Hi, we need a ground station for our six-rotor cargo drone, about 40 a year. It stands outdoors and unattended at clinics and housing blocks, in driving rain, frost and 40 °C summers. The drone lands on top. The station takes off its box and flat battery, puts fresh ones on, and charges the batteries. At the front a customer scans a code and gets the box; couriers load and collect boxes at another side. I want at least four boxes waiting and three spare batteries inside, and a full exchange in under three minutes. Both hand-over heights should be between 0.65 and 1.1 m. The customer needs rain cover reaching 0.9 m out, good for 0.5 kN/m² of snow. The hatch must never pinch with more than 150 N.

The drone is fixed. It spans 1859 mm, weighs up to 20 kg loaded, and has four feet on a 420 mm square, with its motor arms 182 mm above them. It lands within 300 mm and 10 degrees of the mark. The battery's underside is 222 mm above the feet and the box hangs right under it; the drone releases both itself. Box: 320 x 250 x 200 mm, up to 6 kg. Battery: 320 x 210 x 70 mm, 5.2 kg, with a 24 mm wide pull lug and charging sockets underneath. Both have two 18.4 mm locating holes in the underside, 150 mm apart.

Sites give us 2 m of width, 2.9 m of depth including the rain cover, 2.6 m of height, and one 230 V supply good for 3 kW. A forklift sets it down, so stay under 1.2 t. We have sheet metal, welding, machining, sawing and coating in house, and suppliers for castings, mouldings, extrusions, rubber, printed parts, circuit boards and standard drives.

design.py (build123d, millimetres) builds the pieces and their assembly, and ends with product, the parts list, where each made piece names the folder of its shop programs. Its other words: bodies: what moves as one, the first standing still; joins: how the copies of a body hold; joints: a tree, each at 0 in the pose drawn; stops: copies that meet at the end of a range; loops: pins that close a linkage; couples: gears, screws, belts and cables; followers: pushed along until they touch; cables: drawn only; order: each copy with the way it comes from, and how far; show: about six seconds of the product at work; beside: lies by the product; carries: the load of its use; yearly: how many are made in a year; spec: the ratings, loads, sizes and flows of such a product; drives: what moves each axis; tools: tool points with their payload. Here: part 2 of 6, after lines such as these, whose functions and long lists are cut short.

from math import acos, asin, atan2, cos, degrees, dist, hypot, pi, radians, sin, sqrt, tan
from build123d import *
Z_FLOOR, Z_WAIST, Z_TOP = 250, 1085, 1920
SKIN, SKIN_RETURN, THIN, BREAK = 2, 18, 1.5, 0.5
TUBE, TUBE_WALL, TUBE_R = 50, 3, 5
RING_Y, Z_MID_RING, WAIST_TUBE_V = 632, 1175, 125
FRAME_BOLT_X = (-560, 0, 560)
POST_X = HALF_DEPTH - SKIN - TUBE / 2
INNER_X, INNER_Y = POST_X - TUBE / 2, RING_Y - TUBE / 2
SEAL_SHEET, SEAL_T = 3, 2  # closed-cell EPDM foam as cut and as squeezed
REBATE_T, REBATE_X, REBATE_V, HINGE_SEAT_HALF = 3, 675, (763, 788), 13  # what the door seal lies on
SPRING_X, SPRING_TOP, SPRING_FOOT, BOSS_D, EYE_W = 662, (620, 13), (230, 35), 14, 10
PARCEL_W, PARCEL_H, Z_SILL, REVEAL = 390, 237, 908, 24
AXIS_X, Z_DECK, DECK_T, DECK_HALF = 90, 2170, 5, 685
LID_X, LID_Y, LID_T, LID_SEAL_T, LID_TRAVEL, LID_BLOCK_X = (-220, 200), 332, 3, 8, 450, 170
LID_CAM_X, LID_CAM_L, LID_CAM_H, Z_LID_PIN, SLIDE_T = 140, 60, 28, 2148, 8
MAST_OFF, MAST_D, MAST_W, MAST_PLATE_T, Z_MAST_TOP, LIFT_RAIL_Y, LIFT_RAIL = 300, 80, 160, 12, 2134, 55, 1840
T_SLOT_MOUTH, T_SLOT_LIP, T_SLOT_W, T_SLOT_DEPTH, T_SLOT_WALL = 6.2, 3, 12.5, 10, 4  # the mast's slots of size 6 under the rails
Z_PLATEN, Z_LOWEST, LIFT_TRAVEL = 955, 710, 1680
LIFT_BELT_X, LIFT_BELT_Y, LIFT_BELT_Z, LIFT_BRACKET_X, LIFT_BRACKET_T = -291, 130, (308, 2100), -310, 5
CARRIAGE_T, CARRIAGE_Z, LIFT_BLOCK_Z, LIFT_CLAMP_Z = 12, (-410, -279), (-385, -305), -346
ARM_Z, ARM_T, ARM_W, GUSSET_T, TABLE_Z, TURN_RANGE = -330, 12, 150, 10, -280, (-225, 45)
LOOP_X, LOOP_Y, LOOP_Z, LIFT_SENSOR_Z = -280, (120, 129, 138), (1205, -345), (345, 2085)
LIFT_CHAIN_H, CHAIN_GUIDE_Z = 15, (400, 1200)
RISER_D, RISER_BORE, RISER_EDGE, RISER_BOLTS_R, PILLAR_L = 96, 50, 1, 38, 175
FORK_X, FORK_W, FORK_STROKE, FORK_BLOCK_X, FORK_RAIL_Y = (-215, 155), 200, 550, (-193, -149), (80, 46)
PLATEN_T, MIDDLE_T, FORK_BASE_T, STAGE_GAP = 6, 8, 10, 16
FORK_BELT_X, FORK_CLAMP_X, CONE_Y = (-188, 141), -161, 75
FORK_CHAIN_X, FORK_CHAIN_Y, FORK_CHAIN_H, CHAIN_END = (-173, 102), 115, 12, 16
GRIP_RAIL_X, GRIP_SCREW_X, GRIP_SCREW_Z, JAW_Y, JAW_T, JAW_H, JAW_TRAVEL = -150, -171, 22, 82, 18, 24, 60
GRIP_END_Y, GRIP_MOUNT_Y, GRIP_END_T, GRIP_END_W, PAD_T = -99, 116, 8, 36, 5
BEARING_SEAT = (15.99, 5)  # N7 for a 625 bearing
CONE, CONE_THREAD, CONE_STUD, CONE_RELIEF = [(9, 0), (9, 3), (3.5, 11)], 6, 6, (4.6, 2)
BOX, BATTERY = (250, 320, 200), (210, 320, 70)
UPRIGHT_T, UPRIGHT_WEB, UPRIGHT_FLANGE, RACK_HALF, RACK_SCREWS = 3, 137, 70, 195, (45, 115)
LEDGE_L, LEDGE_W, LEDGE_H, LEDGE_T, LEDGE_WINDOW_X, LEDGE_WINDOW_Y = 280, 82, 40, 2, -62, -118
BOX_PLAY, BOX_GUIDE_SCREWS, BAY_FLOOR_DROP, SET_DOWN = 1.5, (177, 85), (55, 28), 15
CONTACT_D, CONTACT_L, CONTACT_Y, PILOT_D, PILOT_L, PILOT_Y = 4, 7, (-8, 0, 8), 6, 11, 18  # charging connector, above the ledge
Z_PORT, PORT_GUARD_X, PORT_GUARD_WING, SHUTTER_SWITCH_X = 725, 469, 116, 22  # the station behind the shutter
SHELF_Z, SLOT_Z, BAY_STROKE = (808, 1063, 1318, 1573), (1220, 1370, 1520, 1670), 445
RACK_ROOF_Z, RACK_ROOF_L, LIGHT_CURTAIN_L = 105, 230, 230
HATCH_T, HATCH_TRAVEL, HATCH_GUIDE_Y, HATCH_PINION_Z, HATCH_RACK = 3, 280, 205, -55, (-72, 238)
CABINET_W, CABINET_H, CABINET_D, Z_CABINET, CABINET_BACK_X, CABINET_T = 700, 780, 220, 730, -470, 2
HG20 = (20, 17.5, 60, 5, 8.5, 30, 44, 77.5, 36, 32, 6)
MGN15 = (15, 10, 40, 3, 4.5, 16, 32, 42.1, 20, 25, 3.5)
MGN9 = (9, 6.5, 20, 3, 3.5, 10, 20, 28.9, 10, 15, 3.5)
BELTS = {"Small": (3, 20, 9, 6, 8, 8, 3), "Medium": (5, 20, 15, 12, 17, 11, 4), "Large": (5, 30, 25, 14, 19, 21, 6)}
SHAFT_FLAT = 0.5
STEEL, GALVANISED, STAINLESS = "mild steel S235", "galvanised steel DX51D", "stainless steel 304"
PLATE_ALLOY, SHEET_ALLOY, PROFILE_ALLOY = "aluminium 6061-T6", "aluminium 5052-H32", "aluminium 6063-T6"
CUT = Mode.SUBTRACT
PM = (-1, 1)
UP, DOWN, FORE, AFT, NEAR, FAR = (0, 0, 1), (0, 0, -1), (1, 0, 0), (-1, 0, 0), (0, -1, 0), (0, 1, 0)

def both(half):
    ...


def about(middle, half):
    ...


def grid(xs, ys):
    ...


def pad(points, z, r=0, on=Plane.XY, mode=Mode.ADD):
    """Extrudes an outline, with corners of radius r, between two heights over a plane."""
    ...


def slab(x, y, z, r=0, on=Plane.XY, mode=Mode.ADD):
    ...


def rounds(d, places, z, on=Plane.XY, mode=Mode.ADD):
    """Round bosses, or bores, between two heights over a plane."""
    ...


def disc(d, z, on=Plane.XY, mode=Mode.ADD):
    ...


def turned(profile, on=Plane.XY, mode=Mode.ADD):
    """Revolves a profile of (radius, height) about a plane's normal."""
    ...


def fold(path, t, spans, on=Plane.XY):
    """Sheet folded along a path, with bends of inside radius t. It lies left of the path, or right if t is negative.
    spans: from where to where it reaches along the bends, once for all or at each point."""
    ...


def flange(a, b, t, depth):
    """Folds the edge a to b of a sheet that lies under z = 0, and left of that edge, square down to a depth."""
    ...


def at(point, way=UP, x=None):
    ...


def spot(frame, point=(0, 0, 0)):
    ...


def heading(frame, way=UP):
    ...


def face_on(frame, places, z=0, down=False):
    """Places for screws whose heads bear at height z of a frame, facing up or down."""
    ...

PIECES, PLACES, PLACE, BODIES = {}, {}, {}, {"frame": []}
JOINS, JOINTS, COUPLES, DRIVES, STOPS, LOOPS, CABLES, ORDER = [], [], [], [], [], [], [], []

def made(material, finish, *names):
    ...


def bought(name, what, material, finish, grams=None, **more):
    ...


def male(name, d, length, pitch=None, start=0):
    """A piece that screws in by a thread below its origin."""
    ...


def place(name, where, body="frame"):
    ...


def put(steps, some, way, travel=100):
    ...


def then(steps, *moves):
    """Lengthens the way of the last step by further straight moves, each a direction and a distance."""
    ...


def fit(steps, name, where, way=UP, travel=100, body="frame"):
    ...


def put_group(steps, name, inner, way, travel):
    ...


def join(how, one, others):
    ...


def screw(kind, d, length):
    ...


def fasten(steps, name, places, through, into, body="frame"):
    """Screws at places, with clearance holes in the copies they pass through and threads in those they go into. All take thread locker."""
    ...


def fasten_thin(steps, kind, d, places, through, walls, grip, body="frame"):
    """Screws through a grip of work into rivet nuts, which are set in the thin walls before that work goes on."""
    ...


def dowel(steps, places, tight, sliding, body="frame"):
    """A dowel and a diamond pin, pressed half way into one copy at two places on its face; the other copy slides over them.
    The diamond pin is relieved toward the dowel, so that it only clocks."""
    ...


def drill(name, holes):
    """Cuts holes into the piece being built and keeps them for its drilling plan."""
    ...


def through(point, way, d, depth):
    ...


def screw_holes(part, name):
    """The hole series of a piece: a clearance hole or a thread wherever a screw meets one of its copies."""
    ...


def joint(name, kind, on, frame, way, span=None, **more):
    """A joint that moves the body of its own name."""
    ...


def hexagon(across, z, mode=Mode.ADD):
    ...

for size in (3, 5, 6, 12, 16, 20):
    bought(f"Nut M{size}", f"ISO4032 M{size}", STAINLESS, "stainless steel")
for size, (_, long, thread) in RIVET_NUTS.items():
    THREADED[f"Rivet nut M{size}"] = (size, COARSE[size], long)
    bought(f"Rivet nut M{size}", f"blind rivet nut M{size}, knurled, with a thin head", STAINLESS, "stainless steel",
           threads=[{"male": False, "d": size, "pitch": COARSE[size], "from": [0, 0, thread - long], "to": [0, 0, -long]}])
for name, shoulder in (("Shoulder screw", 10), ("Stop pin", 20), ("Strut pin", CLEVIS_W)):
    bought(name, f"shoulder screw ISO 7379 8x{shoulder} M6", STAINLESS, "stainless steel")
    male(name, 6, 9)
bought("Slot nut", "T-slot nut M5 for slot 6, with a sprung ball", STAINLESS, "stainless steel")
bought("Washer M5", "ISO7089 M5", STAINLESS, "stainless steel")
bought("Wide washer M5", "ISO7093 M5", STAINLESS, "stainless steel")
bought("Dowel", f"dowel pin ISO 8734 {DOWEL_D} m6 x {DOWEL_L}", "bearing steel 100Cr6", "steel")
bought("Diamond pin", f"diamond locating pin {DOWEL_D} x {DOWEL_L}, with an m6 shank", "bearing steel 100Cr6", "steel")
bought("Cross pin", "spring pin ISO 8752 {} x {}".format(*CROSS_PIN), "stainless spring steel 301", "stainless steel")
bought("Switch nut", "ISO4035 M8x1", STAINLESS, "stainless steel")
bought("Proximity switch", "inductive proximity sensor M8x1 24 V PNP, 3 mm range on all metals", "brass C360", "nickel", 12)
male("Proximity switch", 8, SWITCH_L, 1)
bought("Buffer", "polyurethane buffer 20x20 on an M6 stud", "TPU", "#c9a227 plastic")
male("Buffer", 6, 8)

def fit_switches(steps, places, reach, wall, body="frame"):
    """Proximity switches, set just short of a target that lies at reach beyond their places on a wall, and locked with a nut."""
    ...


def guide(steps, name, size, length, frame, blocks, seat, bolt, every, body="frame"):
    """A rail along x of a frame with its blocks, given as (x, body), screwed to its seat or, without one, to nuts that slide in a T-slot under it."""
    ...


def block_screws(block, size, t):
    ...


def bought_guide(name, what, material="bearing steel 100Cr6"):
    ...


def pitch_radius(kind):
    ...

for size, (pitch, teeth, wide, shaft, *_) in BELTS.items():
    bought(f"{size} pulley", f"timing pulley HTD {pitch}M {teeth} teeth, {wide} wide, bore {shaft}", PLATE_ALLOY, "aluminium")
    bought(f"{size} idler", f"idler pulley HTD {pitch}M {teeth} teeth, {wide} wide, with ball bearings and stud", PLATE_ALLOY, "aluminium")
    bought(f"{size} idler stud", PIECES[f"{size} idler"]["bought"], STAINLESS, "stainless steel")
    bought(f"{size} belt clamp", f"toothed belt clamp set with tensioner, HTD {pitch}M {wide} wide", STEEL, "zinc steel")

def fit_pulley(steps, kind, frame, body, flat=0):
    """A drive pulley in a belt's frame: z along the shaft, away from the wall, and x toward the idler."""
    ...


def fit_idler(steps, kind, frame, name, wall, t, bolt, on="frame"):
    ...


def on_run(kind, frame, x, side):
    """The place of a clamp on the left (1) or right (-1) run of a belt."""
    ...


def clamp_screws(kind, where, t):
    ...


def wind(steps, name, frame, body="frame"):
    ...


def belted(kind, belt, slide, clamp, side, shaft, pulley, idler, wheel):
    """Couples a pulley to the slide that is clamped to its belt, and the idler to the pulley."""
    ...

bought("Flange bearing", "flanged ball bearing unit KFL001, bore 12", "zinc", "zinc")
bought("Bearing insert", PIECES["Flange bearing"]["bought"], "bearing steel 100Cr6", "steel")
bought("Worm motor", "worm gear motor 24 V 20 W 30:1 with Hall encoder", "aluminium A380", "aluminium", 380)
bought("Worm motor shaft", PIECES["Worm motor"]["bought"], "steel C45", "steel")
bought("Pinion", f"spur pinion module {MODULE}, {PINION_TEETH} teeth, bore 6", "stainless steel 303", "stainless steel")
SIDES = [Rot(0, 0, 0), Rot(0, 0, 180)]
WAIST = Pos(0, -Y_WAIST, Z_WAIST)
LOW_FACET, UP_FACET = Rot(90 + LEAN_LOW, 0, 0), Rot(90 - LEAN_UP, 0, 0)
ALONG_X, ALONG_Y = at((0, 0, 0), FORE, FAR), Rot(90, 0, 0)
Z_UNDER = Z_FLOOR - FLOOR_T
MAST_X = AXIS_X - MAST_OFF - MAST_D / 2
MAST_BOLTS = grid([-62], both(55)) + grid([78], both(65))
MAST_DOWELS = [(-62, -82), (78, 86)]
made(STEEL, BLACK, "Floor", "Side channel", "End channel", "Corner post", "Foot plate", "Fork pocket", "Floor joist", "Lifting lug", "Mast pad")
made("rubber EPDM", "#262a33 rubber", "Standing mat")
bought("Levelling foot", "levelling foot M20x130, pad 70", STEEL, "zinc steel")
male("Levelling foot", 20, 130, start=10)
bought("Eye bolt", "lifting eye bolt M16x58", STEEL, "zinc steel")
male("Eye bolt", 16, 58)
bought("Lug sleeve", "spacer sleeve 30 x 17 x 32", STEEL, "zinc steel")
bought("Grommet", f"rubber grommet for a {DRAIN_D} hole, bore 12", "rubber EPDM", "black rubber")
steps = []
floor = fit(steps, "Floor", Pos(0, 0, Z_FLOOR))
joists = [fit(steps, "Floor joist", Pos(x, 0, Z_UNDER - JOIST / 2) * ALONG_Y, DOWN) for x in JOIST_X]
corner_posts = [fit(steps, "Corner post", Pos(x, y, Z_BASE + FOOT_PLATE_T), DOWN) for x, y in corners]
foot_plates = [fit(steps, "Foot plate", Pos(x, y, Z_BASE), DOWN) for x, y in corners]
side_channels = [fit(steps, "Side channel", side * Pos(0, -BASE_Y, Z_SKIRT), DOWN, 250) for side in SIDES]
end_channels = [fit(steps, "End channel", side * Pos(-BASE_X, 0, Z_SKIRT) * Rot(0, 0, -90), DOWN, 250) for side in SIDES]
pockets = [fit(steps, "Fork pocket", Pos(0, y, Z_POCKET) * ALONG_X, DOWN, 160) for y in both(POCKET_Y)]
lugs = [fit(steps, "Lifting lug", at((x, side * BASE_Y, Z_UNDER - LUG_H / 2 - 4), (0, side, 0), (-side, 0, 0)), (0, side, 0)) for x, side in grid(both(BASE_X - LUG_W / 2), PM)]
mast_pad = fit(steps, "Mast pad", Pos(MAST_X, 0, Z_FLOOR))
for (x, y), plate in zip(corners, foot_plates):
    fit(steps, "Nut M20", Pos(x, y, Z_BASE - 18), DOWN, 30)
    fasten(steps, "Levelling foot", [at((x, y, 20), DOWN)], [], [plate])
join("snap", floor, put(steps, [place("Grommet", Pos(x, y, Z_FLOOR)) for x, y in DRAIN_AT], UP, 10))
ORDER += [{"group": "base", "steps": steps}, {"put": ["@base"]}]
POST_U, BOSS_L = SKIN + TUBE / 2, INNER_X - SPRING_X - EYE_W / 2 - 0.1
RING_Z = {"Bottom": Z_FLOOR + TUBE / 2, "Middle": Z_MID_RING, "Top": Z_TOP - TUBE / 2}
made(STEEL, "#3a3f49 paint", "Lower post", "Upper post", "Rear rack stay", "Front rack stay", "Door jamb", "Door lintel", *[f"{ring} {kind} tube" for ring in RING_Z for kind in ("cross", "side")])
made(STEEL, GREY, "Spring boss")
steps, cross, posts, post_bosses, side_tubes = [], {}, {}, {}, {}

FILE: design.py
for end in PM:
    for ring, z in RING_Z.items():
        cross[ring, end] = fit(steps, f"{ring} cross tube", Pos(end * POST_X, 0, z) * ALONG_Y, (end, 0, 0))
    for k, side in enumerate(SIDES):
        x = end * POST_X * (1 - 2 * k)
        low, high = (fit(steps, name, side * WAIST * facet * Pos(x, 0, -POST_U) * Rot(-90, 0, 0), (end, 0, 0)) for name, facet in (("Lower post", LOW_FACET), ("Upper post", UP_FACET)))
        posts[end, k] = [low, high]
        join("weld", low, [high, cross["Bottom", end]])
        join("weld", high, [cross["Middle", end], cross["Top", end]])
        post_bosses[end, k] = fit(steps, "Spring boss", at(spot(side * WAIST * UP_FACET, (x / POST_X * INNER_X, SPRING_FOOT[0], -SPRING_FOOT[1])), (-end, 0, 0)), (-end, 0, 0))
        join("weld", high, post_bosses[end, k])
    if end < 0:
        for k, side in enumerate(SIDES):
            for ring in ("Bottom", "Top"):
                side_tubes[ring, k] = fit(steps, f"{ring} side tube", side * Pos(0, -RING_Y, RING_Z[ring]) * ALONG_X, FORE)
            side_tubes["Middle", k] = fit(steps, "Middle side tube", side * WAIST * UP_FACET * Pos(0, WAIST_TUBE_V, -POST_U - SEAL_T) * ALONG_X, FORE)
for (ring, k), tube in side_tubes.items():
    join("weld", tube, [cross[ring, end] if ring == "Bottom" else posts[end, k][1] for end in PM])
rack_stays = [fit(steps, name, at((end * INNER_X, -RING_Y, Z_MID_RING), (-end, 0, 0), FAR), FAR) for end, name in zip(PM, ("Rear rack stay", "Front rack stay"))]
for end, stay in zip(PM, rack_stays):  # they steady the foot of the battery rack
    join("weld", stay, cross["Middle", end])
for k, side in enumerate(SIDES):
    join("weld", side_tubes["Top", k], fit(steps, "Door lintel", side * WAIST, heading(side, NEAR), 60))
    for end in PM:
        seat = side * WAIST * UP_FACET * Pos(0, 0, -SKIN - SEAL_T - REBATE_T / 2)
        join("weld", posts[end * (1 - 2 * k), k][1], fit(steps, "Door jamb", seat * Rot(0, 90 - 90 * end, 0), heading(seat), 40))
put_group(ORDER, "frame", steps, UP, 100)
fasten(ORDER, screw("Cap", 12, 25), face_on(Pos(0, 0, Z_FLOOR), grid(FRAME_BOLT_X, both(RING_Y)), TUBE_WALL), [floor, side_tubes["Bottom", 0], side_tubes["Bottom", 1]], [])
then(ORDER, (UP, TUBE))
put(ORDER, [place("Nut M12", Pos(x, y, Z_UNDER - 10.8)) for x, y in grid(FRAME_BOLT_X, both(RING_Y))], DOWN, 25)

# ---------------------------------------------------------------- Lift: mast, belt and carriage

Z_MAST = Z_FLOOR + 2 * MAST_PLATE_T
MAST_BOSSES = grid(both(MAST_D / 2 - 11), both(MAST_W / 2 - 11))
CARRIAGE = Pos(AXIS_X, 0, Z_PLATEN)
CARRIAGE_X = HG20[5] - MAST_OFF
ARM_ROOT = CARRIAGE_X + CARRIAGE_T
LIFT_BELT = at((AXIS_X + LIFT_BELT_X, LIFT_BELT_Y, LIFT_BELT_Z[0]), FORE, UP)
LIFT_SPAN = LIFT_BELT_Z[1] - LIFT_BELT_Z[0]
TABLE_MOTOR_X, STOP_ANGLE = -62, 90


def mast_section():
    """A heavy 80 x 160 machine profile from stock; of its T-slots only the two under the rails are drawn"""
    with BuildSketch(mode=Mode.PRIVATE) as section:
        RectangleRounded(MAST_D, MAST_W, 3)
        Rectangle(MAST_D - 18, MAST_W - 12, mode=CUT)
        with Locations(MAST_BOSSES):
            Rectangle(16, 16)
        Rectangle(MAST_D - 2, 5)
        with Locations(grid([MAST_D / 2 - T_SLOT_LIP], both(LIFT_RAIL_Y))):
            behind = (Align.MAX, Align.CENTER)
            Rectangle(T_SLOT_DEPTH - T_SLOT_LIP + T_SLOT_WALL, T_SLOT_W + 2 * T_SLOT_WALL, align=behind)
            Rectangle(T_SLOT_DEPTH - T_SLOT_LIP, T_SLOT_W, align=behind, mode=CUT)
            Rectangle(2 * T_SLOT_LIP, T_SLOT_MOUTH, mode=CUT)
    return section.sketch


def make_mast():
    with BuildPart() as p:
        extrude(mast_section(), amount=Z_MAST_TOP - Z_MAST)
        screw_holes(p, "Mast")
    return p.part


def make_mast_foot():
    with BuildPart() as p:
        with BuildSketch():
            with Locations((8, 0)):
                RectangleRounded(176, 200, 6)
        extrude(amount=MAST_PLATE_T)
        screw_holes(p, "Mast foot")
    return p.part


def lift_bracket(name, pilot):
    with BuildPart() as p:
        fold([(-68, 0), (0, 0), (0, 90)], LIFT_BRACKET_T, both(34))
        if pilot:
            rounds(pilot, [(LIFT_BELT_Y - MAST_W / 2, 0)], both(10), Plane.YZ, CUT)
        screw_holes(p, name)
    return p.part


def make_drive_bracket():
    return lift_bracket("Drive bracket", 50.3)


def make_idler_bracket():
    return lift_bracket("Idler bracket", 0)


def make_lift_motor():
    with BuildPart() as p:
        slab(both(31), both(31), (-14, 0), 4)  # gear flange: pilot 50, bolt circle 70
        disc(50, (0, 3))
        disc(60, (-60, -14))
        slab(both(30), both(30), (-200, -60), 6)  # servo with brake
        disc(54, (-225, -200))  # encoder
        slab((30, 44), both(12), (-195, -165), 3)  # plugs
        turned([(0, -25.05), (15.05, -25.05), (15.05, -9.95), (7.05, -9.95), (7.05, 3), (0, 3)], mode=CUT)
        screw_holes(p, "Lift motor")
    return p.part


def make_carriage_plate():
    (low, high), ear, half = CARRIAGE_Z, about(LIFT_CLAMP_Z, 30), MAST_W / 2
    with BuildPart() as p:
        pad([(-half, low), (half, low), (half, ear[0]), (half + 24, ear[0]), (half + 24, ear[1]), (half, ear[1]), (half, high), (-half, high)], (0, CARRIAGE_T), 7)
        screw_holes(p, "Carriage plate")
    return p.part


def make_carriage_arm():
    with BuildPart() as p:
        with BuildSketch():
            with Locations(((ARM_ROOT + ARM_W / 2) / 2, 0)):
                Rectangle(ARM_W / 2 - ARM_ROOT, ARM_W)
            fillet(vertices().group_by(Axis.X)[-1], 12)
            Circle(RISER_BORE / 2, mode=CUT)
            with Locations((TABLE_MOTOR_X, 0)):
                RectangleRounded(50, 50, 7, mode=CUT)
            with Locations((-172, 0)):
                RectangleRounded(110, 70, 12, mode=CUT)
        extrude(amount=-ARM_T)
        screw_holes(p, "Carriage arm")
    return p.part


def make_gusset():
    deep = ARM_Z - ARM_T - CARRIAGE_Z[0]
    with BuildPart() as p:
        pad([(0, 0), (0, -deep), (35, -deep), (175, -28), (175, 0)], both(GUSSET_T / 2))
        screw_holes(p, "Gusset")
    return p.part


def table_room(play):
    """Output table, crossed-roller bearing and ring gear of the rotary stage."""
    top = TABLE_Z - ARM_Z
    return [(RISER_BORE / 2, 8 - play), (44 + play, 8 - play), (44 + play, 18 - play), (52 + play, 18 - play), (52 + play, 30 + play), (50 + play, 30 + play), (50 + play, top), (RISER_BORE / 2, top)]


def make_rotary_stage():
    with BuildPart() as p:
        slab(both(65), both(65), (0, 12), 8)
        disc(126, (12, 38))
        slab(about(TABLE_MOTOR_X, 22), both(22), (0, 16), 5)
        slab(about(TABLE_MOTOR_X, 20), both(20), (-105, 0), 5)  # servo
        disc(RISER_BORE, (0, 50), mode=CUT)
        turned(table_room(0.04), mode=CUT)
        screw_holes(p, "Rotary stage")
    return p.part


def make_rotary_table():
    with BuildPart() as p:
        turned(table_room(0))
        screw_holes(p, "Rotary table")
    return p.part


def make_block_sensor(name):
    with BuildPart() as p:
        slab((-12, 36), both(9), (0, 12), 2)
        screw_holes(p, name)
    return p.part


def make_cable_clamp():
    with BuildPart() as p:
        slab(both(6), both(22), (0, 4), 2)
        slab(both(6), both(8), (4, LOOP_Y[-1] - MAST_W / 2 + 7))
        for y, d in zip(LOOP_Y, (7, 7, 4)):
            rounds(d, [(0, y - MAST_W / 2)], both(8), Plane.XZ, CUT)
        screw_holes(p, "Cable clamp")
    return p.part


def make_chain_guide():
    with BuildPart() as p:
        fold([(0, -35), (0, -LOOP_Y[-1] - 26), (30, -LOOP_Y[-1] - 26)], -THIN, CHAIN_GUIDE_Z)
        screw_holes(p, "Chain guide")
    return p.part


def fit_cable_clamp(steps, x, z, seat, body):
    clamp = fit(steps, "Cable clamp", at((x, -MAST_W / 2, z), NEAR, FORE), NEAR, 20, body)
    fasten(steps, screw("Cap", 4, 10), face_on(PLACE[clamp], grid([0], both(16)), 4), [clamp], [seat], body)


bought("Block sensor", "inductive safety sensor 24 V, 8 mm range", "PBT-GF30", "#e0c21f plastic")
bought("Cable clamp", "energy chain end bracket with strain relief for three cables", "PA6", "black plastic")
made(GALVANISED, "zinc steel", "Chain guide")
made(PROFILE_ALLOY, "aluminium", "Mast")
made(STEEL, "zinc steel", "Mast foot", "Drive bracket", "Idler bracket")
made(PLATE_ALLOY, "aluminium", "Carriage plate", "Carriage arm", "Gusset")
bought_guide("Lift", f"linear guide HGR20 x {LIFT_RAIL} with HGH20CA blocks")
bought("Lift motor", "servo motor 48 V 400 W with 2 N m brake, absolute encoder and 10:1 planetary gearbox", "aluminium A380", "#23252b paint", 2900)
bought("Lift motor shaft", PIECES["Lift motor"]["bought"], "steel C45", "steel")
bought("Lift belt", "toothed belt HTD 5M 25 wide, steel cord", "rubber", "black rubber")
bought("Rotary stage", "hollow rotary actuator 130, 18:1, crossed-roller bearing, servo motor 48 V 100 W with multi-turn absolute encoder", "aluminium A380", "#23252b paint", 2000)
bought("Rotary table", PIECES["Rotary stage"]["bought"], "steel C45", "steel", 900)

lift = []
mast = fit(lift, "Mast", Pos(MAST_X, 0, Z_MAST))
mast_foot = fit(lift, "Mast foot", Pos(MAST_X, 0, Z_MAST - MAST_PLATE_T), DOWN)
fasten(lift, screw("Sunk", 8, 30), face_on(PLACE[mast_foot], MAST_BOSSES, 0, True), [mast_foot], [mast])
fasten(lift, "Buffer", face_on(PLACE[mast_foot], grid([AXIS_X + CARRIAGE_X + 6 - MAST_X], both(22)), MAST_PLATE_T), [], [mast_foot])
z_rail = (Z_MAST + Z_MAST_TOP) / 2
lift_blocks = [block for y in both(LIFT_RAIL_Y) for block in
               guide(lift, "Lift", HG20, LIFT_RAIL, at((AXIS_X - MAST_OFF, y, z_rail), FORE, UP), [(Z_PLATEN + z - z_rail, "lift") for z in LIFT_BLOCK_Z], None, 18, 2)]
brackets = [fit(lift, name, Pos(AXIS_X + LIFT_BRACKET_X, MAST_W / 2, z), FAR) for name, z in zip(("Drive bracket", "Idler bracket"), LIFT_BELT_Z)]
for bracket in brackets:
    fasten(lift, screw("Button", 6, 12), [PLACE[bracket] * at((x, LIFT_BRACKET_T, z), FAR) for x, z in grid((-41, -24), both(22))], [bracket], [mast])
seat = LIFT_BELT * Pos(0, 0, -BELTS["Large"][4] - LIFT_BRACKET_T)
lift_motor = put(lift, [place("Lift motor", seat), place("Lift motor shaft", seat, "lift pulley")], AFT, 60)
fasten(lift, screw("Cap", 5, 16), face_on(seat, grid(both(35 / sqrt(2)), both(35 / sqrt(2))), LIFT_BRACKET_T), brackets[:1], lift_motor[:1])
lift_pulley = fit_pulley(lift, "Large", LIFT_BELT, "lift pulley")
lift_idler = fit_idler(lift, "Large", LIFT_BELT * Pos(LIFT_SPAN, 0, 0), "lift idler", brackets[1], LIFT_BRACKET_T, screw("Cap", 8, 25))

fit_cable_clamp(lift, LOOP_X, LOOP_Z[0], mast, "frame")
chain_guide = fit(lift, "Chain guide", Pos(MAST_X - MAST_D / 2, 0, 0), AFT, 60)
fasten(lift, screw("Button", 4, 8), [PLACE[chain_guide] * at((-THIN, -48, z), AFT) for z in (CHAIN_GUIDE_Z[0] + 40, sum(CHAIN_GUIDE_Z) / 2, CHAIN_GUIDE_Z[1] - 40)], [chain_guide], [mast])
for z in LIFT_SENSOR_Z:  # they see the blocks at the ends of the travel
    sensor = fit(lift, "Block sensor", at((AXIS_X - MAST_OFF - 24, -MAST_W / 2, z), NEAR, FORE), NEAR, 20)
    fasten(lift, screw("Cap", 3, 20), face_on(PLACE[sensor], grid((0, 14), [0]), 12), [sensor], [mast])

steps = []
carriage = fit(steps, "Carriage plate", CARRIAGE * Pos(CARRIAGE_X, 0, 0) * ALONG_X, body="lift")
arm = fit(steps, "Carriage arm", CARRIAGE * Pos(0, 0, ARM_Z), FORE, body="lift")
gussets = [fit(steps, "Gusset", CARRIAGE * Pos(ARM_ROOT, y, ARM_Z - ARM_T) * ALONG_Y, DOWN, body="lift") for y in both(LIFT_RAIL_Y)]
seats = grid((-55, 0, 55), [ARM_Z - ARM_T / 2]) + grid(both(LIFT_RAIL_Y), (ARM_Z - ARM_T - 16, CARRIAGE_Z[0] + 14))
fasten(steps, screw("Sunk", 5, 25), face_on(PLACE[carriage], seats, 0, True), [carriage], [arm, *gussets], "lift")
fasten(steps, screw("Cap", 5, 25), face_on(PLACE[arm], grid((ARM_ROOT + 60, ARM_ROOT + 150), both(LIFT_RAIL_Y))), [arm], gussets, "lift")
clamp_at = on_run("Large", LIFT_BELT, Z_PLATEN + LIFT_CLAMP_Z - LIFT_BELT_Z[0], 1)
lift_clamp = fit(steps, "Large belt clamp", clamp_at, AFT, body="lift")
fasten(steps, screw("Cap", 6, 25), clamp_screws("Large", clamp_at, CARRIAGE_T), [carriage], [lift_clamp], "lift")
fit_cable_clamp(steps, AXIS_X + CARRIAGE_X + CARRIAGE_T / 2, Z_PLATEN + LOOP_Z[1], carriage, "lift")
put_group(lift, "carriage", steps, FORE, 100)
seats = [s for block in lift_blocks for s in block_screws(block, HG20, CARRIAGE_T)]
put(lift, [place("Washer M5", seat, "lift") for seat in seats], FORE, 10)
fasten(lift, screw("Cap", 5, 18), [seat * Pos(0, 0, 1) for seat in seats], [carriage], lift_blocks, "lift")  # 5 into the blocks' M5 x 6
lift_belt = wind(lift, "Lift belt", LIFT_BELT)
stage = put(lift, [place("Rotary stage", PLACE[arm], "lift"), place("Rotary table", PLACE[arm], "turntable")], UP, 130)
fasten(lift, screw("Cap", 6, 25), face_on(PLACE[arm], grid(both(55), both(55)), 12), stage[:1], [arm], "lift")

fasten(lift, "Stop pin", [PLACE[arm] * Rot(0, 0, STOP_ANGLE + turn) * Pos(57, 0, 38) for turn in (TURN_RANGE[0] - 15, TURN_RANGE[1] + 15)], [], stage[:1], "lift")  # hard stops

joint("lift", "slide", "frame", CARRIAGE * Pos(CARRIAGE_X, 0, LIFT_CLAMP_Z), UP, (Z_LOWEST - Z_PLATEN, Z_LOWEST + LIFT_TRAVEL - Z_PLATEN), after={"lid": LID_TRAVEL})
joint("lift pulley", "hinge", "frame", LIFT_BELT, UP)
joint("turntable", "hinge", "lift", CARRIAGE * Pos(0, 0, TABLE_Z), UP, TURN_RANGE)
belted("Large", lift_belt, "lift", lift_clamp, 1, "lift pulley", lift_pulley, "lift idler", lift_idler)
DRIVES.append({"joint": "lift", "by": lift_motor, "rated": 470, "peak": 1200, "speed": 400, "brake": True})  # 1.27 N m x 10 x 0.9 on a radius of 23.9
DRIVES.append({"joint": "turntable", "by": stage, "rated": 5, "peak": 14, "speed": 60})  # 0.32 N m x 18 x 0.9

# ---------------------------------------------------------------- Telescopic fork

FORK = CARRIAGE * Rot(0, 0, 90)
Z_MIDDLE = -PLATEN_T - STAGE_GAP
Z_FORK_BASE = Z_MIDDLE - MIDDLE_T - STAGE_GAP
FORK_L, FORK_MID, FORK_SPAN = FORK_X[1] - FORK_X[0], sum(FORK_X) / 2, FORK_BELT_X[1] - FORK_BELT_X[0]
ANCHOR_X, ANCHOR_Y = FORK_CLAMP_X + FORK_STROKE / 2, -pitch_radius("Small") - 2.2 * BELTS["Small"][6]
ANCHOR_H = STAGE_GAP + MIDDLE_T + 0.8
RISER_H = Z_FORK_BASE - FORK_BASE_T - PILLAR_L - TABLE_Z
RISER_SCREWS, PILLARS, RISER_DOWELS = ([(RISER_BOLTS_R * cos(radians(start + 90 * k)), RISER_BOLTS_R * sin(radians(start + 90 * k))) for k in range(4)] for start in (22.5, 45, 78.75))


def make_riser():
    with BuildPart() as p:
        disc(RISER_D, (0, RISER_H))
        disc(RISER_BORE, (0, RISER_H), mode=CUT)
        chamfer(p.edges().filter_by(GeomType.CIRCLE), RISER_EDGE)
        screw_holes(p, "Riser")
    return p.part


def make_pillar():
    with BuildPart() as p:
        hexagon(17, (0, PILLAR_L))
        turned([(0, -14), (3.3, -14), (4, -13.3), (4, 0), (0, 0)])
        screw_holes(p, "Pillar")
    return p.part


def make_fork_base():
    with BuildPart() as p:
        slab(FORK_X, both(FORK_W / 2), (-FORK_BASE_T, 0), 8)
        rounds(26, [(FORK_BELT_X[0], 0)], (-FORK_BASE_T, 0), mode=CUT)
        slab((-145, -62), both(52), (-FORK_BASE_T, 0), 12, mode=CUT)
        screw_holes(p, "Fork base")
    return p.part


def make_middle_stage():
    with BuildPart() as p:
        with BuildSketch():
            with Locations((FORK_MID, 0)):
                RectangleRounded(FORK_L, FORK_W, 8)
            with Locations((ANCHOR_X - FORK_STROKE / 4, ANCHOR_Y)):
                SlotCenterToCenter(FORK_STROKE / 2 + 22, 11, mode=CUT)
        extrude(amount=-MIDDLE_T)
        screw_holes(p, "Middle stage")
    return p.part


def make_platen():
    (back, tip), half, ear = FORK_X, FORK_W / 2, GRIP_SCREW_X + GRIP_END_W / 2 + 6
    right, left = GRIP_END_Y - GRIP_END_T - 9, GRIP_MOUNT_Y + GRIP_END_T + 3
    with BuildPart() as p:
        pad([(back, right), (ear, right), (ear, -half), (tip, -half), (tip, half), (ear, half), (ear, left), (back, left)], (-PLATEN_T, 0), 7)
        slab((-90, 110), both(45), (-PLATEN_T, 0), 15, mode=CUT)
        screw_holes(p, "Platen")
    return p.part


def make_belt_anchor():
    with BuildPart() as p:
        slab(both(12), (0, ANCHOR_H), both(4))
        screw_holes(p, "Belt anchor")
    return p.part


def make_chain_tray():
    edge = FORK_CHAIN_Y + 13
    with BuildPart() as p:
        fold([(FORK_W / 2 - 16, 0), (edge, 0), (edge, FORK_CHAIN_H)], -THIN, (FORK_X[0] + 20, FORK_CHAIN_X[1] + CHAIN_END), Plane.YZ)
        screw_holes(p, "Chain tray")
    return p.part


def make_chain_end():
    with BuildPart() as p:
        slab(both(CHAIN_END / 2), (-13, 7), both(FORK_CHAIN_H / 2), 1)
        disc(4, both(CHAIN_END), Plane.YZ, CUT)
        screw_holes(p, "Chain end")
    return p.part


def make_locating_cone():
    with BuildPart() as p:
        r, neck, relief = CONE_THREAD / 2, CONE_RELIEF[0] / 2, CONE_RELIEF[1]
        turned([(0, -CONE_STUD), (r - BREAK, -CONE_STUD), (r, BREAK - CONE_STUD), (r, -relief), (neck, -relief), (neck, 0), *CONE, (0, CONE[-1][1])])
    return p.part


def make_fork_motor():
    with BuildPart() as p:
        slab(both(21), both(21), (-42, 0), 3)  # right-angle gear
        slab(both(20), (-41, -1), (21, 118), 5, Plane.YZ)  # servo
        rounds(36, [(0, -21)], (118, 132), Plane.YZ)  # encoder
        turned([(0, -25.05), (9.05, -25.05), (9.05, -9.95), (3.05, -9.95), (3.05, 0), (0, 0)], mode=CUT)
        screw_holes(p, "Fork motor")
    return p.part


def make_cargo_box():
    long, wide, high = BOX
    with BuildPart() as p:
        slab(both(long / 2), both(wide / 2), (0, high), 22)
        chamfer(p.edges().group_by(Axis.Z)[-1], 8)
        slab(both(long / 2 - 18), both(wide / 2 - 18), (20, high - 20), 8, mode=CUT)
        rounds(18.4, grid([0], both(CONE_Y)), (0, 12), mode=CUT)
        for side in PM:
            slab(both(60), (high - 75, high - 40), (side * (long / 2 - 13), side * long / 2), 10, Plane.YZ, CUT)  # hand holds
    return p.part


made(PLATE_ALLOY, "aluminium", "Riser", "Fork base", "Middle stage", "Platen", "Belt anchor")
made(SHEET_ALLOY, "aluminium", "Chain tray")
bought("Chain end", "energy chain end bracket with strain relief for one cable", "PA6", "black plastic")
made("stainless steel 303", "stainless steel", "Locating cone")
male("Locating cone", CONE_THREAD, CONE_STUD, start=CONE_RELIEF[1])
bought_guide("Fork", f"linear guide MGN15 x {FORK_L} with MGN15C blocks")
bought("Fork motor", "servo motor 48 V 100 W with multi-turn absolute encoder and 10:1 right-angle gearbox", "aluminium A380", "#23252b paint", 950)
bought("Fork motor shaft", PIECES["Fork motor"]["bought"], "steel C45", "steel")
bought("Pillar", f"hexagon spacer M8 x {PILLAR_L}, male and female", STEEL, "zinc steel")
male("Pillar", 8, 14)
bought("Fork belt", "toothed belt HTD 3M 9 wide, fork", "rubber", "black rubber")
bought("Cargo box", "insulated cargo box 320 x 250 x 200, foamed polypropylene", "PP", "#33363c plastic", 470, prop=True)

steps, aside = [], []
fork_base = fit(steps, "Fork base", FORK * Pos(0, 0, Z_FORK_BASE), body="turntable")
low_belt, high_belt = (FORK * Pos(FORK_BELT_X[0], 0, z + STAGE_GAP / 2) for z in (Z_FORK_BASE, Z_MIDDLE))
seat = low_belt * Pos(0, 0, -STAGE_GAP / 2 - FORK_BASE_T)
fork_motor = put(aside, [place("Fork motor", seat, "turntable"), place("Fork motor shaft", seat, "fork pulley")], UP)
fork_pulley = fit_pulley(aside, "Small", low_belt, "fork pulley", SHAFT_FLAT)
put_group(steps, "fork drive", aside, DOWN, 50)
fasten(steps, screw("Sunk", 4, 16), face_on(seat, grid(both(15), both(15)), FORK_BASE_T), [fork_base], fork_motor[:1], "turntable")
fork_idler = fit_idler(steps, "Small", low_belt * Pos(FORK_SPAN, 0, 0), "fork idler", fork_base, FORK_BASE_T, screw("Cap", 4, 16), "turntable")
low_blocks = [block for y in both(FORK_RAIL_Y[0]) for block in
              guide(steps, "Fork", MGN15, FORK_L, FORK * Pos(FORK_MID, y, Z_FORK_BASE), [(x - FORK_MID, "fork") for x in FORK_BLOCK_X], fork_base, 12, 2, "turntable")]
fork_switch, = fit_switches(steps, face_on(PLACE[fork_base], [(FORK_X[0] + 10, 45)], -FORK_BASE_T, True), FORK_BASE_T + STAGE_GAP, fork_base, "turntable")  # fork drawn in
aside = []
chain_tray = fit(aside, "Chain tray", PLACE[fork_base] * Pos(0, 0, -FORK_BASE_T), body="turntable")
chain_ends = [fit(aside, "Chain end", PLACE[chain_tray] * Pos(FORK_CHAIN_X[1], FORK_CHAIN_Y, FORK_CHAIN_H / 2), UP, 20, "turntable")]
chain_screws = grid(both(4), [-9])
seats = face_on(PLACE[chain_ends[0]], chain_screws, FORK_CHAIN_H / 2)
fasten(aside, screw("Cap", 3, 20), seats, [chain_ends[0], chain_tray], [], "turntable")
put(aside, [place("Nut M3", seat * Pos(0, 0, -FORK_CHAIN_H - THIN - 2.4), "turntable") for seat in seats], DOWN, 10)
put_group(steps, "chain tray", aside, DOWN, 30)
fasten(steps, screw("Button", 3, 8), face_on(PLACE[chain_tray], grid((-160, -40, 70), [FORK_W / 2 - 9]), -THIN, True), [chain_tray], [fork_base], "turntable")
aside = []
riser = fit(aside, "Riser", FORK * Pos(0, 0, TABLE_Z), body="turntable")
dowel(aside, face_on(FORK, RISER_DOWELS[::2], TABLE_Z, True), riser, stage[1], "turntable")  # pressed on the bench, which spares the table's bearing
put_group(lift, "riser", aside, UP, 100)
fasten(lift, screw("Cap", 8, 12), [CARRIAGE * Rot(0, 0, STOP_ANGLE) * at((RISER_D / 2, 0, TABLE_Z + 11), FORE)], [], [riser], "turntable")  # meets the stop pins
fasten(lift, screw("Cap", 5, 60), face_on(PLACE[riser], RISER_SCREWS, RISER_H), [riser], stage[1:], "turntable")
pillars = fasten(lift, "Pillar", face_on(PLACE[riser], PILLARS, RISER_H), [], [riser], "turntable")  # they take the platen up to the drone's battery
put_group(lift, "fork base", steps, UP, 100)
fasten(lift, screw("Sunk", 8, 20), face_on(PLACE[fork_base], PILLARS), [fork_base], pillars, "turntable")  # their cones centre and clock the base

steps = []
middle = fit(steps, "Middle stage", FORK * Pos(0, 0, Z_MIDDLE), body="fork")
clamp_at = on_run("Small", low_belt, FORK_CLAMP_X - FORK_BELT_X[0], 1)
low_clamp = fit(steps, "Small belt clamp", clamp_at, DOWN, body="fork")
fasten(steps, screw("Sunk", 3, 16), clamp_screws("Small", clamp_at, MIDDLE_T), [middle], [low_clamp], "fork")
doublers = [fit_idler(steps, "Small", high_belt * Pos(x, 0, 0), name, middle, MIDDLE_T, screw("Sunk", 4, 16), "fork") for x, name in ((0, "rear doubler"), (FORK_SPAN, "front doubler"))]
high_blocks = [block for y in both(FORK_RAIL_Y[1]) for block in
               guide(steps, "Fork", MGN15, FORK_L, FORK * Pos(FORK_MID, y, Z_MIDDLE), [(x - FORK_MID, "platen") for x in FORK_BLOCK_X], middle, 12, 2, "fork")]
put_group(lift, "middle stage", steps, UP, 60)
fasten(lift, screw("Sunk", 3, 12), [s for block in low_blocks for s in block_screws(block, MGN15, MIDDLE_T)], [middle], low_blocks, "fork")
drive_belt = wind(lift, "Fork belt", low_belt, "turntable")
anchor = fit(lift, "Belt anchor", FORK * Pos(ANCHOR_X, ANCHOR_Y, Z_FORK_BASE) * ALONG_Y, UP, 60, "turntable")
clamp_at = FORK * Pos(ANCHOR_X, -pitch_radius("Small"), Z_FORK_BASE + ANCHOR_H + STAGE_GAP / 2) * Rot(180, 0, 0)
anchor_clamp = fit(lift, "Small belt clamp", clamp_at, UP, 40, "turntable")
fasten(lift, screw("Cap", 3, 45), clamp_screws("Small", clamp_at, ANCHOR_H + FORK_BASE_T), [fork_base, anchor], [anchor_clamp], "turntable")

steps = []
platen = fit(steps, "Platen", FORK, body="platen")
clamp_at = on_run("Small", high_belt, FORK_CLAMP_X - FORK_BELT_X[0], 1)
high_clamp = fit(steps, "Small belt clamp", clamp_at, DOWN, body="platen")
fasten(steps, screw("Sunk", 3, 16), clamp_screws("Small", clamp_at, PLATEN_T), [platen], [high_clamp], "platen")
fasten(steps, "Locating cone", face_on(FORK, grid([0], both(CONE_Y))), [], [platen], "platen")
chain_ends.append(fit(steps, "Chain end", FORK * Pos(FORK_CHAIN_X[0], FORK_CHAIN_Y, -PLATEN_T - FORK_CHAIN_H / 2), DOWN, 20, "platen"))

fasten(steps, screw("Cap", 3, 18), face_on(PLACE[chain_ends[1]], chain_screws, -FORK_CHAIN_H / 2, True), chain_ends[1:], [platen], "platen")
put_group(lift, "platen", steps, UP, 60)
fasten(lift, screw("Sunk", 3, 10), [s for block in high_blocks for s in block_screws(block, MGN15, PLATEN_T)], [platen], high_blocks, "platen")
doubler_belt = wind(lift, "Fork belt", high_belt, "fork")

# The motor moves the middle stage by half the stroke; its belt, anchored to the base, moves the platen as far again
joint("fork", "slide", "turntable", FORK * Pos(sum(FORK_BLOCK_X) / 2, 0, Z_FORK_BASE), FORE, (0, FORK_STROKE / 2))
joint("platen", "slide", "fork", FORK * Pos(sum(FORK_BLOCK_X) / 2, 0, Z_MIDDLE), FORE, (0, FORK_STROKE / 2))
joint("fork pulley", "hinge", "turntable", low_belt, UP)
belted("Small", drive_belt, "fork", low_clamp, 1, "fork pulley", fork_pulley, "fork idler", fork_idler)
COUPLES.append({"follows": "platen", "drive": "fork", "ratio": 1, "between": [high_clamp, doublers[0]], "belt": doubler_belt})
DRIVES.append({"joint": "fork", "by": fork_motor, "rated": 160, "peak": 300, "speed": 125})  # 80 N and 250 mm/s at the platen

# ---------------------------------------------------------------- Battery gripper

GRIP = FORK * at((GRIP_SCREW_X, 0, GRIP_SCREW_Z), FAR, AFT)  # z along the screw, y up
GRIP_BOLTS = both(GRIP_END_W / 2 - 4.5)
JAW_REACH = GRIP_SCREW_X - GRIP_RAIL_X - 14


def make_jaw():
    with BuildPart() as p:
        slab((JAW_REACH, 13), both(JAW_H / 2), both(JAW_T / 2))
        drill("Jaw", [through((0, 0, JAW_T / 2), DOWN, 10.5, JAW_T)])
        screw_holes(p, "Jaw")
    return p.part


def make_jaw_pad():
    with BuildPart() as p:
        with BuildSketch():
            RectangleRounded(20, JAW_H - 2, 2)
        extrude(amount=PAD_T)
    return p.part


def grip_end(name, bore, seat=None):
    with BuildPart() as p:
        slab(both(GRIP_END_W / 2), (-GRIP_SCREW_Z, 14), (0, GRIP_END_T))
        drill(name, [through((0, 0, GRIP_END_T), DOWN, bore, GRIP_END_T)])
        if seat:
            r, floor = seat[0] / 2, GRIP_END_T - seat[1]
            turned([(0, floor), (r, floor), (r, GRIP_END_T - BREAK), (r + BREAK, GRIP_END_T), (0, GRIP_END_T)], mode=CUT)
        screw_holes(p, name)
    return p.part


def make_screw_support():
    return grip_end("Screw support", 13, BEARING_SEAT)


def make_gripper_mount():
    return grip_end("Gripper mount", 7.2)


def make_lead_screw():
    with BuildPart() as p:
        turned([(0, GRIP_END_Y - 6), (2.2, GRIP_END_Y - 6), (2.5, GRIP_END_Y - 5.7), (2.5, GRIP_END_Y), (4, GRIP_END_Y), (4, 98), (2, 98), (2, 106), (0, 106)])
    return p.part


def make_lead_nut():
    with BuildPart() as p:
        turned([(4.03, -3.5), (11, -3.5), (11, 0), (5.1, 0), (5.1, 12), (4.03, 12)])
        screw_holes(p, "Lead nut")
    return p.part


def make_coupling():
    with BuildPart() as p:
        turned([(2, 0), (5, 0), (5, 16), (2, 16)])
        screw_holes(p, "Coupling")
    return p.part


def make_gripper_motor():
    with BuildPart() as p:
        turned([(0, -50), (11, -50), (12.2, -48), (12.2, -26), (12.5, -26), (12.5, 0), (3.5, 0), (3.5, 2.5), (2.05, 2.5), (2.05, -9.95), (5.05, -9.95), (5.05, -25.05), (0, -25.05)])
        screw_holes(p, "Gripper motor")
    return p.part


made(PLATE_ALLOY, "aluminium", "Jaw", "Screw support", "Gripper mount")
made("rubber NBR", "black rubber", "Jaw pad")
bought_guide("Gripper", f"linear guide MGN9 x {FORK_W - 4} with MGN9C blocks")
bought("Lead screw", "lead screw Tr8x2, left and right hand, with two flange nuts", STAINLESS, "stainless steel")
bought("Lead nut", PIECES["Lead screw"]["bought"], "phosphor bronze", "bronze")
bought("Coupling", "rigid shaft coupling 4 to 4", STAINLESS, "stainless steel")
bought("Gripper motor", "gear motor 24 V 15 W 900 rpm with encoder, 25 mm", STEEL, "steel", 120)
bought("Gripper motor shaft", PIECES["Gripper motor"]["bought"], "steel C45", "steel")
bought("Bearing inner ring", "BEARING 625", "bearing steel 100Cr6", "steel")
bought("Bearing outer ring", "BEARING 625", "bearing steel 100Cr6", "steel")

JAWS = ("gripper", "second jaw")
grip_blocks = guide(lift, "Gripper", MGN9, FORK_W - 4, FORK * Pos(GRIP_RAIL_X, 0, 0) * Rot(0, 0, 90), list(zip(both(JAW_Y), JAWS)), platen, 8, 5, "platen")
steps, jaws = [], []
nut_at = [GRIP * Pos(0, 0, side * (JAW_Y - JAW_T / 2)) * Rot(90 - 90 * side, 0, 0) for side in PM]
lead_screw, *nuts = put(steps, [place("Lead screw", GRIP, "gripper screw"), *(place("Lead nut", where, body) for where, body in zip(nut_at, JAWS))], UP)
for side, body, where, nut in zip(PM, JAWS, nut_at, nuts):
    jaws.append(fit(steps, "Jaw", GRIP * Pos(0, 0, side * JAW_Y), heading(where), 50, body))
    fasten(steps, screw("Cap", 3, 22), face_on(where, grid([0], both(8)), JAW_T), jaws[-1:], [nut], body)
    join("glue", jaws[-1], fit(steps, "Jaw pad", where * Pos(JAW_REACH + 11, 0, 0) * Rot(180, 0, 0), heading(where, DOWN), 20, body))
coupling = fit(steps, "Coupling", GRIP * Pos(0, 0, 99), heading(GRIP), 30, "gripper screw")
aside, seat = [], GRIP * Pos(0, 0, GRIP_END_Y - GRIP_END_T)
support = fit(aside, "Screw support", seat, body="platen")
rings = put(aside, [place(f"Bearing {ring} ring", GRIP * Pos(0, 0, GRIP_END_Y - 5), body) for ring, body in (("inner", "gripper screw"), ("outer", "platen"))], heading(GRIP), 20)
join("press", lead_screw, rings[0])
join("press", support, rings[1])
put_group(steps, "screw support", aside, heading(GRIP, DOWN), 20)
aside, seat = [], GRIP * Pos(0, 0, GRIP_MOUNT_Y + GRIP_END_T) * Rot(0, 180, 0)
mount = fit(aside, "Gripper mount", seat, body="platen")
grip_motor = put(aside, [place("Gripper motor", seat, "platen"), place("Gripper motor shaft", seat, "gripper screw")], heading(GRIP), 30)
fasten(aside, screw("Sunk", 3, 12), face_on(seat, grid([0], both(8.5)), GRIP_END_T), [mount], grip_motor[:1], "platen")
put_group(steps, "gripper drive", aside, heading(GRIP), 30)
fasten(steps, screw("Set", 3, 3), [GRIP * at((0, 5, z), FAR) for z in (102.5, 111.5)], [], [coupling], "gripper screw")
put_group(lift, "gripper", steps, UP, 60)
for block, jaw, body in zip(grip_blocks, jaws, JAWS):
    fasten(lift, screw("Cap", 3, 20), block_screws(block, MGN9, 17.5), [jaw], [block], body)
ends = grid([GRIP_SCREW_X + x for x in GRIP_BOLTS], (GRIP_END_Y - GRIP_END_T / 2, GRIP_MOUNT_Y + GRIP_END_T / 2))
fasten(lift, screw("Cap", 3, 40), face_on(FORK, ends, GRIP_SCREW_Z + 14), [support, mount], [platen], "platen")

for body, where, side in zip(JAWS, nut_at, PM):
    joint(body, "slide", "platen", where, DOWN, (0, JAW_TRAVEL))
joint("gripper screw", "hinge", "platen", GRIP, UP)
COUPLES.append({"follows": "gripper screw", "drive": "gripper", "ratio": -180, "between": [lead_screw, nuts[0]], "unit": True})
COUPLES.append({"follows": "second jaw", "drive": "gripper screw", "ratio": -1 / 180, "between": [nuts[1], lead_screw], "unit": True})
DRIVES.append({"joint": "gripper", "by": grip_motor, "rated": 80, "peak": 160, "speed": 30})

# ---------------------------------------------------------------- Shelves, battery rack and parcel bay

UPRIGHT_HALF = (Z_TOP - Z_FLOOR) / 2 - 5
Z_RACK = (Z_TOP + Z_FLOOR) / 2
SHELVES, SLOTS = Pos(AXIS_X, INNER_Y, Z_RACK), Pos(AXIS_X, -INNER_Y, Z_RACK) * Rot(0, 0, 180)  # y points outward, from the frame's inner face
BAY, REAR = Pos(INNER_X, 0, Z_RACK) * Rot(0, 0, -90), Pos(-INNER_X, 0, Z_RACK) * Rot(0, 0, 90)
SIDE_REACH, BAY_REACH = FORK_STROKE - INNER_Y, AXIS_X + BAY_STROKE - INNER_X


def upright(name, hand=1):
    with BuildPart() as p:
        fold([(0, -UPRIGHT_WEB), (0, 0), (hand * UPRIGHT_FLANGE, 0)], -hand * UPRIGHT_T, both(UPRIGHT_HALF))
        screw_holes(p, name)
    return p.part


def make_shelf_upright():
    return upright("Shelf upright")


def make_bay_upright():
    return upright("Bay upright")


def make_cabinet_upright():
    return upright("Cabinet upright")


def make_left_rack_cheek():
    return upright("Left rack cheek", -1)


def make_right_rack_cheek():
    return upright("Right rack cheek")


def make_ledge():
    with BuildPart() as p:
        fold([(-LEDGE_W, -LEDGE_T), (0, -LEDGE_T), (0, LEDGE_H)], LEDGE_T, both(LEDGE_L / 2), Plane.XZ)
        rounds(10, [(LEDGE_WINDOW_X, LEDGE_WINDOW_Y)], (-LEDGE_T, 0), mode=CUT)  # through it the sensor sees a box that is within 6 of its place
        slab(about(LEDGE_WINDOW_X, 6), both(PILOT_Y + 5), (-LEDGE_T, 0), 3, mode=CUT)  # for a charging plug
        screw_holes(p, "Ledge")
    return p.part


def make_box_guide():
    """Leads in a box that is pushed in by hand and stops it over the cones. The fork lifts the box over the stop."""
    side, wall, back, end = BOX[1] / 2 + BOX_PLAY, RACK_HALF - 5, -BOX[0] / 2 - 1, LEDGE_L / 2
    toe = RACK_HALF - LEDGE_W + 2
    with BuildPart() as p:
        pad([(toe, -end), (wall, -end), (wall, end), (wall - 10, end), (side, end - 45), (side, back), (toe, back)], both(SLIDE_T / 2), 4)
        screw_holes(p, "Box guide")
    return p.part


def make_bay_floor():
    """Lies under the fork's way, and steps up over the hatch's motor."""
    half, back, step, front = RACK_HALF - 2 * THIN, -LEDGE_L / 2, 120, -BAY_REACH - 3
    rise = BAY_FLOOR_DROP[0] - BAY_FLOOR_DROP[1]
    with BuildPart() as p:
        fold([(back, 0), (step, 0), (step, rise), (front, rise)], -THIN, both(half), Plane.YZ)
        flange((half, back), (half, step - 8), THIN, 30)
        flange((-half, step - 8), (-half, back), THIN, 30)
        screw_holes(p, "Bay floor")
    return p.part


def make_port_guard():
    """Shuts off the inside behind the open shutter, but for the window of the station. Origin on the ground; z points inward."""
    edge, foot, top, wing = PORT_GUARD_X - 2 * SKIN, Z_FLOOR + 8, Z_MID_RING, (Z_FLOOR + 60, 1000)
    with BuildPart() as p:
        slab(both(edge), (foot, top), (-SKIN, 0), 3)
        flange((edge, wing[0]), (edge, wing[1]), SKIN, PORT_GUARD_WING)
        split(bisect_by=Plane((0, wing[0], -14), FORE, (0, PORT_GUARD_WING - 14, 460)), keep=Keep.TOP)
        split(bisect_by=Plane.YZ, keep=Keep.TOP)
        mirror(about=Plane.YZ)
        slab(about(-AXIS_X, RACK_HALF + 3), (Z_PORT - 30, Z_PORT + PARCEL_H + 6), (-SKIN, 0), 4, mode=CUT)
        slab(about(-SHUTTER_SWITCH_X, 14), about(Z_FLOOR + TUBE + 7, 11), (-SKIN, 0), 3, mode=CUT)
        screw_holes(p, "Port guard")
    return p.part


def hood(name, high, long):
    with BuildPart() as p:
        fold([(-RACK_HALF, -high), (-RACK_HALF, 0), (RACK_HALF, 0), (RACK_HALF, -high)], -THIN, both(long / 2), Plane.XZ)
        screw_holes(p, name)
    return p.part


def make_bay_liner():
    return hood("Bay liner", PARCEL_H - LEDGE_H, LEDGE_L)


def make_rack_roof():
    return hood("Rack roof", 45, RACK_ROOF_L)


def make_battery():
    long, wide, high = BATTERY
    with BuildPart() as p:
        slab(both(wide / 2), both(long / 2), (0, high), 12)
        chamfer(p.edges().group_by(Axis.Z)[-1], 5)
        slab(both(12), (-long / 2 - 52, -long / 2), (12, 32), 4)  # lug for the gripper
        rounds(18.4, grid(both(CONE_Y), [0]), (0, 12), mode=CUT)
        rounds(CONTACT_D, grid([RACK_HALF + LEDGE_WINDOW_X], CONTACT_Y), (0, CONTACT_L + 2), mode=CUT)  # spring sockets
        rounds(PILOT_D + 0.3, grid([RACK_HALF + LEDGE_WINDOW_X], both(PILOT_Y)), (0, PILOT_L + 2), mode=CUT)
    return p.part


def make_charging_plug():
    """Its pilots find the battery as the fork lowers it; the battery's 51 N push the three pins home against 15 N."""
    with BuildPart() as p:
        slab(both(13), both(36), (-LEDGE_T - 14, -LEDGE_T), 3)
        for d, long, tip, ys in ((CONTACT_D, CONTACT_L, BREAK, CONTACT_Y), (PILOT_D, PILOT_L, 2, both(PILOT_Y))):
            for y in ys:
                turned([(0, -LEDGE_T), (d / 2, -LEDGE_T), (d / 2, long - 1.5 * tip), (d / 2 - tip, long), (0, long)], Plane((0, y, 0)))
        screw_holes(p, "Charging plug")
    return p.part


def make_shelf_sensor():
    with BuildPart() as p:
        slab(both(10), both(16), (-10.5, 0), 2)
        screw_holes(p, "Shelf sensor")
    return p.part


def make_light_curtain():
    with BuildPart() as p:
        slab(both(9), both(LIGHT_CURTAIN_L / 2), (0, 9), 2)
        screw_holes(p, "Light curtain")
    return p.part


made(GALVANISED, "zinc steel", "Shelf upright", "Bay upright", "Cabinet upright", "Left rack cheek", "Right rack cheek", "Rack roof", "Port guard")
made(STAINLESS, "stainless steel", "Ledge", "Bay liner", "Bay floor")
made("acetal (POM)", "black plastic", "Box guide")
bought("Battery", "drone flight battery in its shell, lithium polymer 44 V 22 Ah with protection and thermistor", "PC", "#d9dcdf plastic", 5200, prop=True)
bought("Charging plug", "floating blind-mate charging connector 60 V 20 A, two power pins and a thermistor pin", "PBT-GF30 V0", "#e07a1f plastic")
bought("Shelf sensor", "diffuse photoelectric sensor 24 V with M3 inserts", "PBT-GF30", "#e0c21f plastic")
bought("Light curtain", f"safety light curtain 24 V, {LIGHT_CURTAIN_L} long", PLATE_ALLOY, "#e0c21f paint")


def fit_uprights(names, frame, half, tubes, heights):
    pair = []
    for side, name in zip(PM, names):
        flip = Rot(0, 180 * (side < 0 and names[0] == names[1]), 0)
        pair.append(fit(ORDER, name, frame * Pos(side * half, 0, 0) * flip, heading(frame, NEAR), 30))
        fasten_thin(ORDER, "Button", 6, [frame * at((side * (half + x), -UPRIGHT_T, z - Z_RACK), NEAR) for x, z in grid((22, 52), heights)], pair[-1:], tubes, UPRIGHT_T)
    return pair


def web_screws(frame, z, t):
    return [frame * at((side * (RACK_HALF - t), -y, z - Z_RACK), (-side, 0, 0)) for side, y in grid(PM, RACK_SCREWS)]


def fit_ledges(frame, reach, z, pair, guided=False, sensors=None, plugs=None):
    """Two ledges; the right one comes with a sensor or a charging plug, which is added to the list given."""
    ledges, middle = [], frame * Pos(0, reach, z - Z_RACK)
    for side in PM:
        aside = []
        ledge = fit(aside, "Ledge", middle * Pos(side * RACK_HALF, 0, 0) * Rot(0, 0, 90 - 90 * side))
        if side > 0 and sensors is not None:
            seat = PLACE[ledge] * Pos(LEDGE_WINDOW_X, LEDGE_WINDOW_Y, -LEDGE_T)
            sensors.append(fit(aside, "Shelf sensor", seat, DOWN, 20))
            fasten(aside, screw("Sunk", 3, 8), face_on(seat, grid([0], both(11)), LEDGE_T), [ledge], sensors[-1:])
        if side > 0 and plugs is not None:
            plugs.append(fit(aside, "Charging plug", PLACE[ledge] * Pos(LEDGE_WINDOW_X, 0, 0), DOWN, 20))
            fasten(aside, screw("Sunk", 3, 8), face_on(PLACE[plugs[-1]], grid([0], both(30))), [ledge], plugs[-1:])
        if guided:
            strip = fit(aside, "Box guide", middle * Pos(0, 0, SLIDE_T / 2) * Rot(0, 90 - 90 * side, 0), UP, 50)
            fasten(aside, screw("Button", 4, 10), face_on(middle, grid([side * BOX_GUIDE_SCREWS[0]], both(BOX_GUIDE_SCREWS[1])), -LEDGE_T, True), [ledge], [strip])
        if len(aside) > 1:
            put_group(ORDER, f"ledge {ledge}", aside, heading(frame, (-side, 0, 0)), 30)
        else:
            put(ORDER, [ledge], heading(frame, (-side, 0, 0)), 30)
        then(ORDER, (heading(frame, NEAR), 300))
        ledges.append(ledge)
    fasten_thin(ORDER, "Button", 5, web_screws(frame, z + LEDGE_H / 2 + 2, LEDGE_T), ledges, pair, LEDGE_T)
    return ledges


shelf_uprights = fit_uprights(["Shelf upright"] * 2, SHELVES, RACK_HALF, [side_tubes["Bottom", 1], side_tubes["Top", 1]], (RING_Z["Bottom"], RING_Z["Top"]))
bay_uprights = fit_uprights(["Bay upright"] * 2, BAY, RACK_HALF, [cross[ring, 1] for ring in RING_Z], RING_Z.values())
cheeks = fit_uprights(["Left rack cheek", "Right rack cheek"], SLOTS, RACK_HALF, [side_tubes["Bottom", 0], side_tubes["Top", 0], *rack_stays], RING_Z.values())
rear_uprights = fit_uprights(["Cabinet upright"] * 2, REAR, CABINET_W / 2, [cross[ring, -1] for ring in RING_Z], RING_Z.values())

# Boxes are handed in and out at two stations: behind the parcel hatch, and behind the shutter for couriers and ground carriers
stations = [(BAY, BAY_REACH, Z_SILL, bay_uprights), (SLOTS, SIDE_REACH, Z_PORT, cheeks)]
for frame, reach, z, pair in stations:
    liner = fit(ORDER, "Bay liner", frame * Pos(0, reach, z + PARCEL_H + 2 - Z_RACK), heading(frame, NEAR), 300)
    fasten_thin(ORDER, "Button", 5, web_screws(frame, z + 120, THIN), [liner], pair, THIN)
bay_floor = fit(ORDER, "Bay floor", BAY * Pos(0, BAY_REACH, Z_SILL - BAY_FLOOR_DROP[0] - Z_RACK), AFT, 300)
fasten_thin(ORDER, "Button", 5, [PLACE[bay_floor] * at((side * (RACK_HALF - THIN), y, -18), (-side, 0, 0)) for side, y in grid(PM, (45, 98))], [bay_floor], bay_uprights, THIN)
stores = [(SHELVES, SIDE_REACH, z, shelf_uprights) for z in SHELF_Z] + [(BAY, BAY_REACH, SHELF_Z[-1], bay_uprights), *stations]
shelf_sensors = []
for k, store in enumerate(stores):
    frame, reach, z, pair = store
    ledges = fit_ledges(*store, guided=store in stations, sensors=shelf_sensors)
    if k in (0, 2, 3):
        join("rests", fit(ORDER, "Cargo box", frame * Pos(0, reach, z - Z_RACK) * Rot(0, 0, 90), UP, 20), ledges)
charging_plugs = []
for z in SLOT_Z:  # a steel roof parts each battery from the next
    ledges = fit_ledges(SLOTS, SIDE_REACH, z, cheeks, plugs=charging_plugs)
    roof = fit(ORDER, "Rack roof", SLOTS * Pos(0, SIDE_REACH + 5, z + RACK_ROOF_Z - Z_RACK), FAR, 300)
    fasten_thin(ORDER, "Button", 5, web_screws(SLOTS, z + RACK_ROOF_Z - 25, THIN), [roof], cheeks, THIN)
    if z != SLOT_Z[0]:
        join("rests", fit(ORDER, "Battery", SLOTS * Pos(0, SIDE_REACH, z - Z_RACK), UP, SET_DOWN), ledges)
        then(ORDER, (FAR, 430))
dowel(ORDER, face_on(PLACE[mast_pad], MAST_DOWELS, MAST_PLATE_T), mast_pad, mast_foot)
put_group(ORDER, "lift", lift, UP, 1750)
for bolts, way in ((MAST_BOLTS[:2], AFT), (MAST_BOLTS[2:], FORE)):
    fasten(ORDER, screw("Cap", 8, 22), face_on(PLACE[mast_foot], bolts, MAST_PLATE_T), [mast_foot], [mast_pad])
    then(ORDER, (UP, 100), (way, 950))
join("rests", fit(ORDER, "Cargo box", FORK, UP, 40, "platen"), platen)  # on the two cones

# ---------------------------------------------------------------- Parcel hatch

HATCH = Pos(INNER_X + HATCH_T, 0, Z_SILL) * ALONG_X  # x across, y up from the sill, z outward
HATCH_DRIVE = HATCH * Pos(0, HATCH_PINION_Z, STAGE_GAP / 2) * Rot(0, 0, 90)
HATCH_TOP, HATCH_FOOT, HATCH_TAIL = PARCEL_H + 3, -20, HATCH_RACK[0] - 3
GUIDE_FOOT = HATCH_FOOT - HATCH_TRAVEL - 10


def make_hatch_plate():
    half, foot, top = RACK_HALF + UPRIGHT_FLANGE, GUIDE_FOOT - 40, PARCEL_H
    with BuildPart() as p:
        pad([(-half, foot), (half, foot), (half, top), (RACK_HALF, top), (RACK_HALF, -3), (-RACK_HALF, -3), (-RACK_HALF, top), (-half, top)], (-HATCH_T, 0), 4)
        rounds(31, [(0, HATCH_PINION_Z)], (-HATCH_T, 0), mode=CUT)
        screw_holes(p, "Hatch plate")
    return p.part


def make_hatch_seal():
    with BuildPart() as p:
        slab(both(PARCEL_W / 2), both(8), (SEAL_T - SEAL_SHEET, SEAL_T), 2)
    return p.part
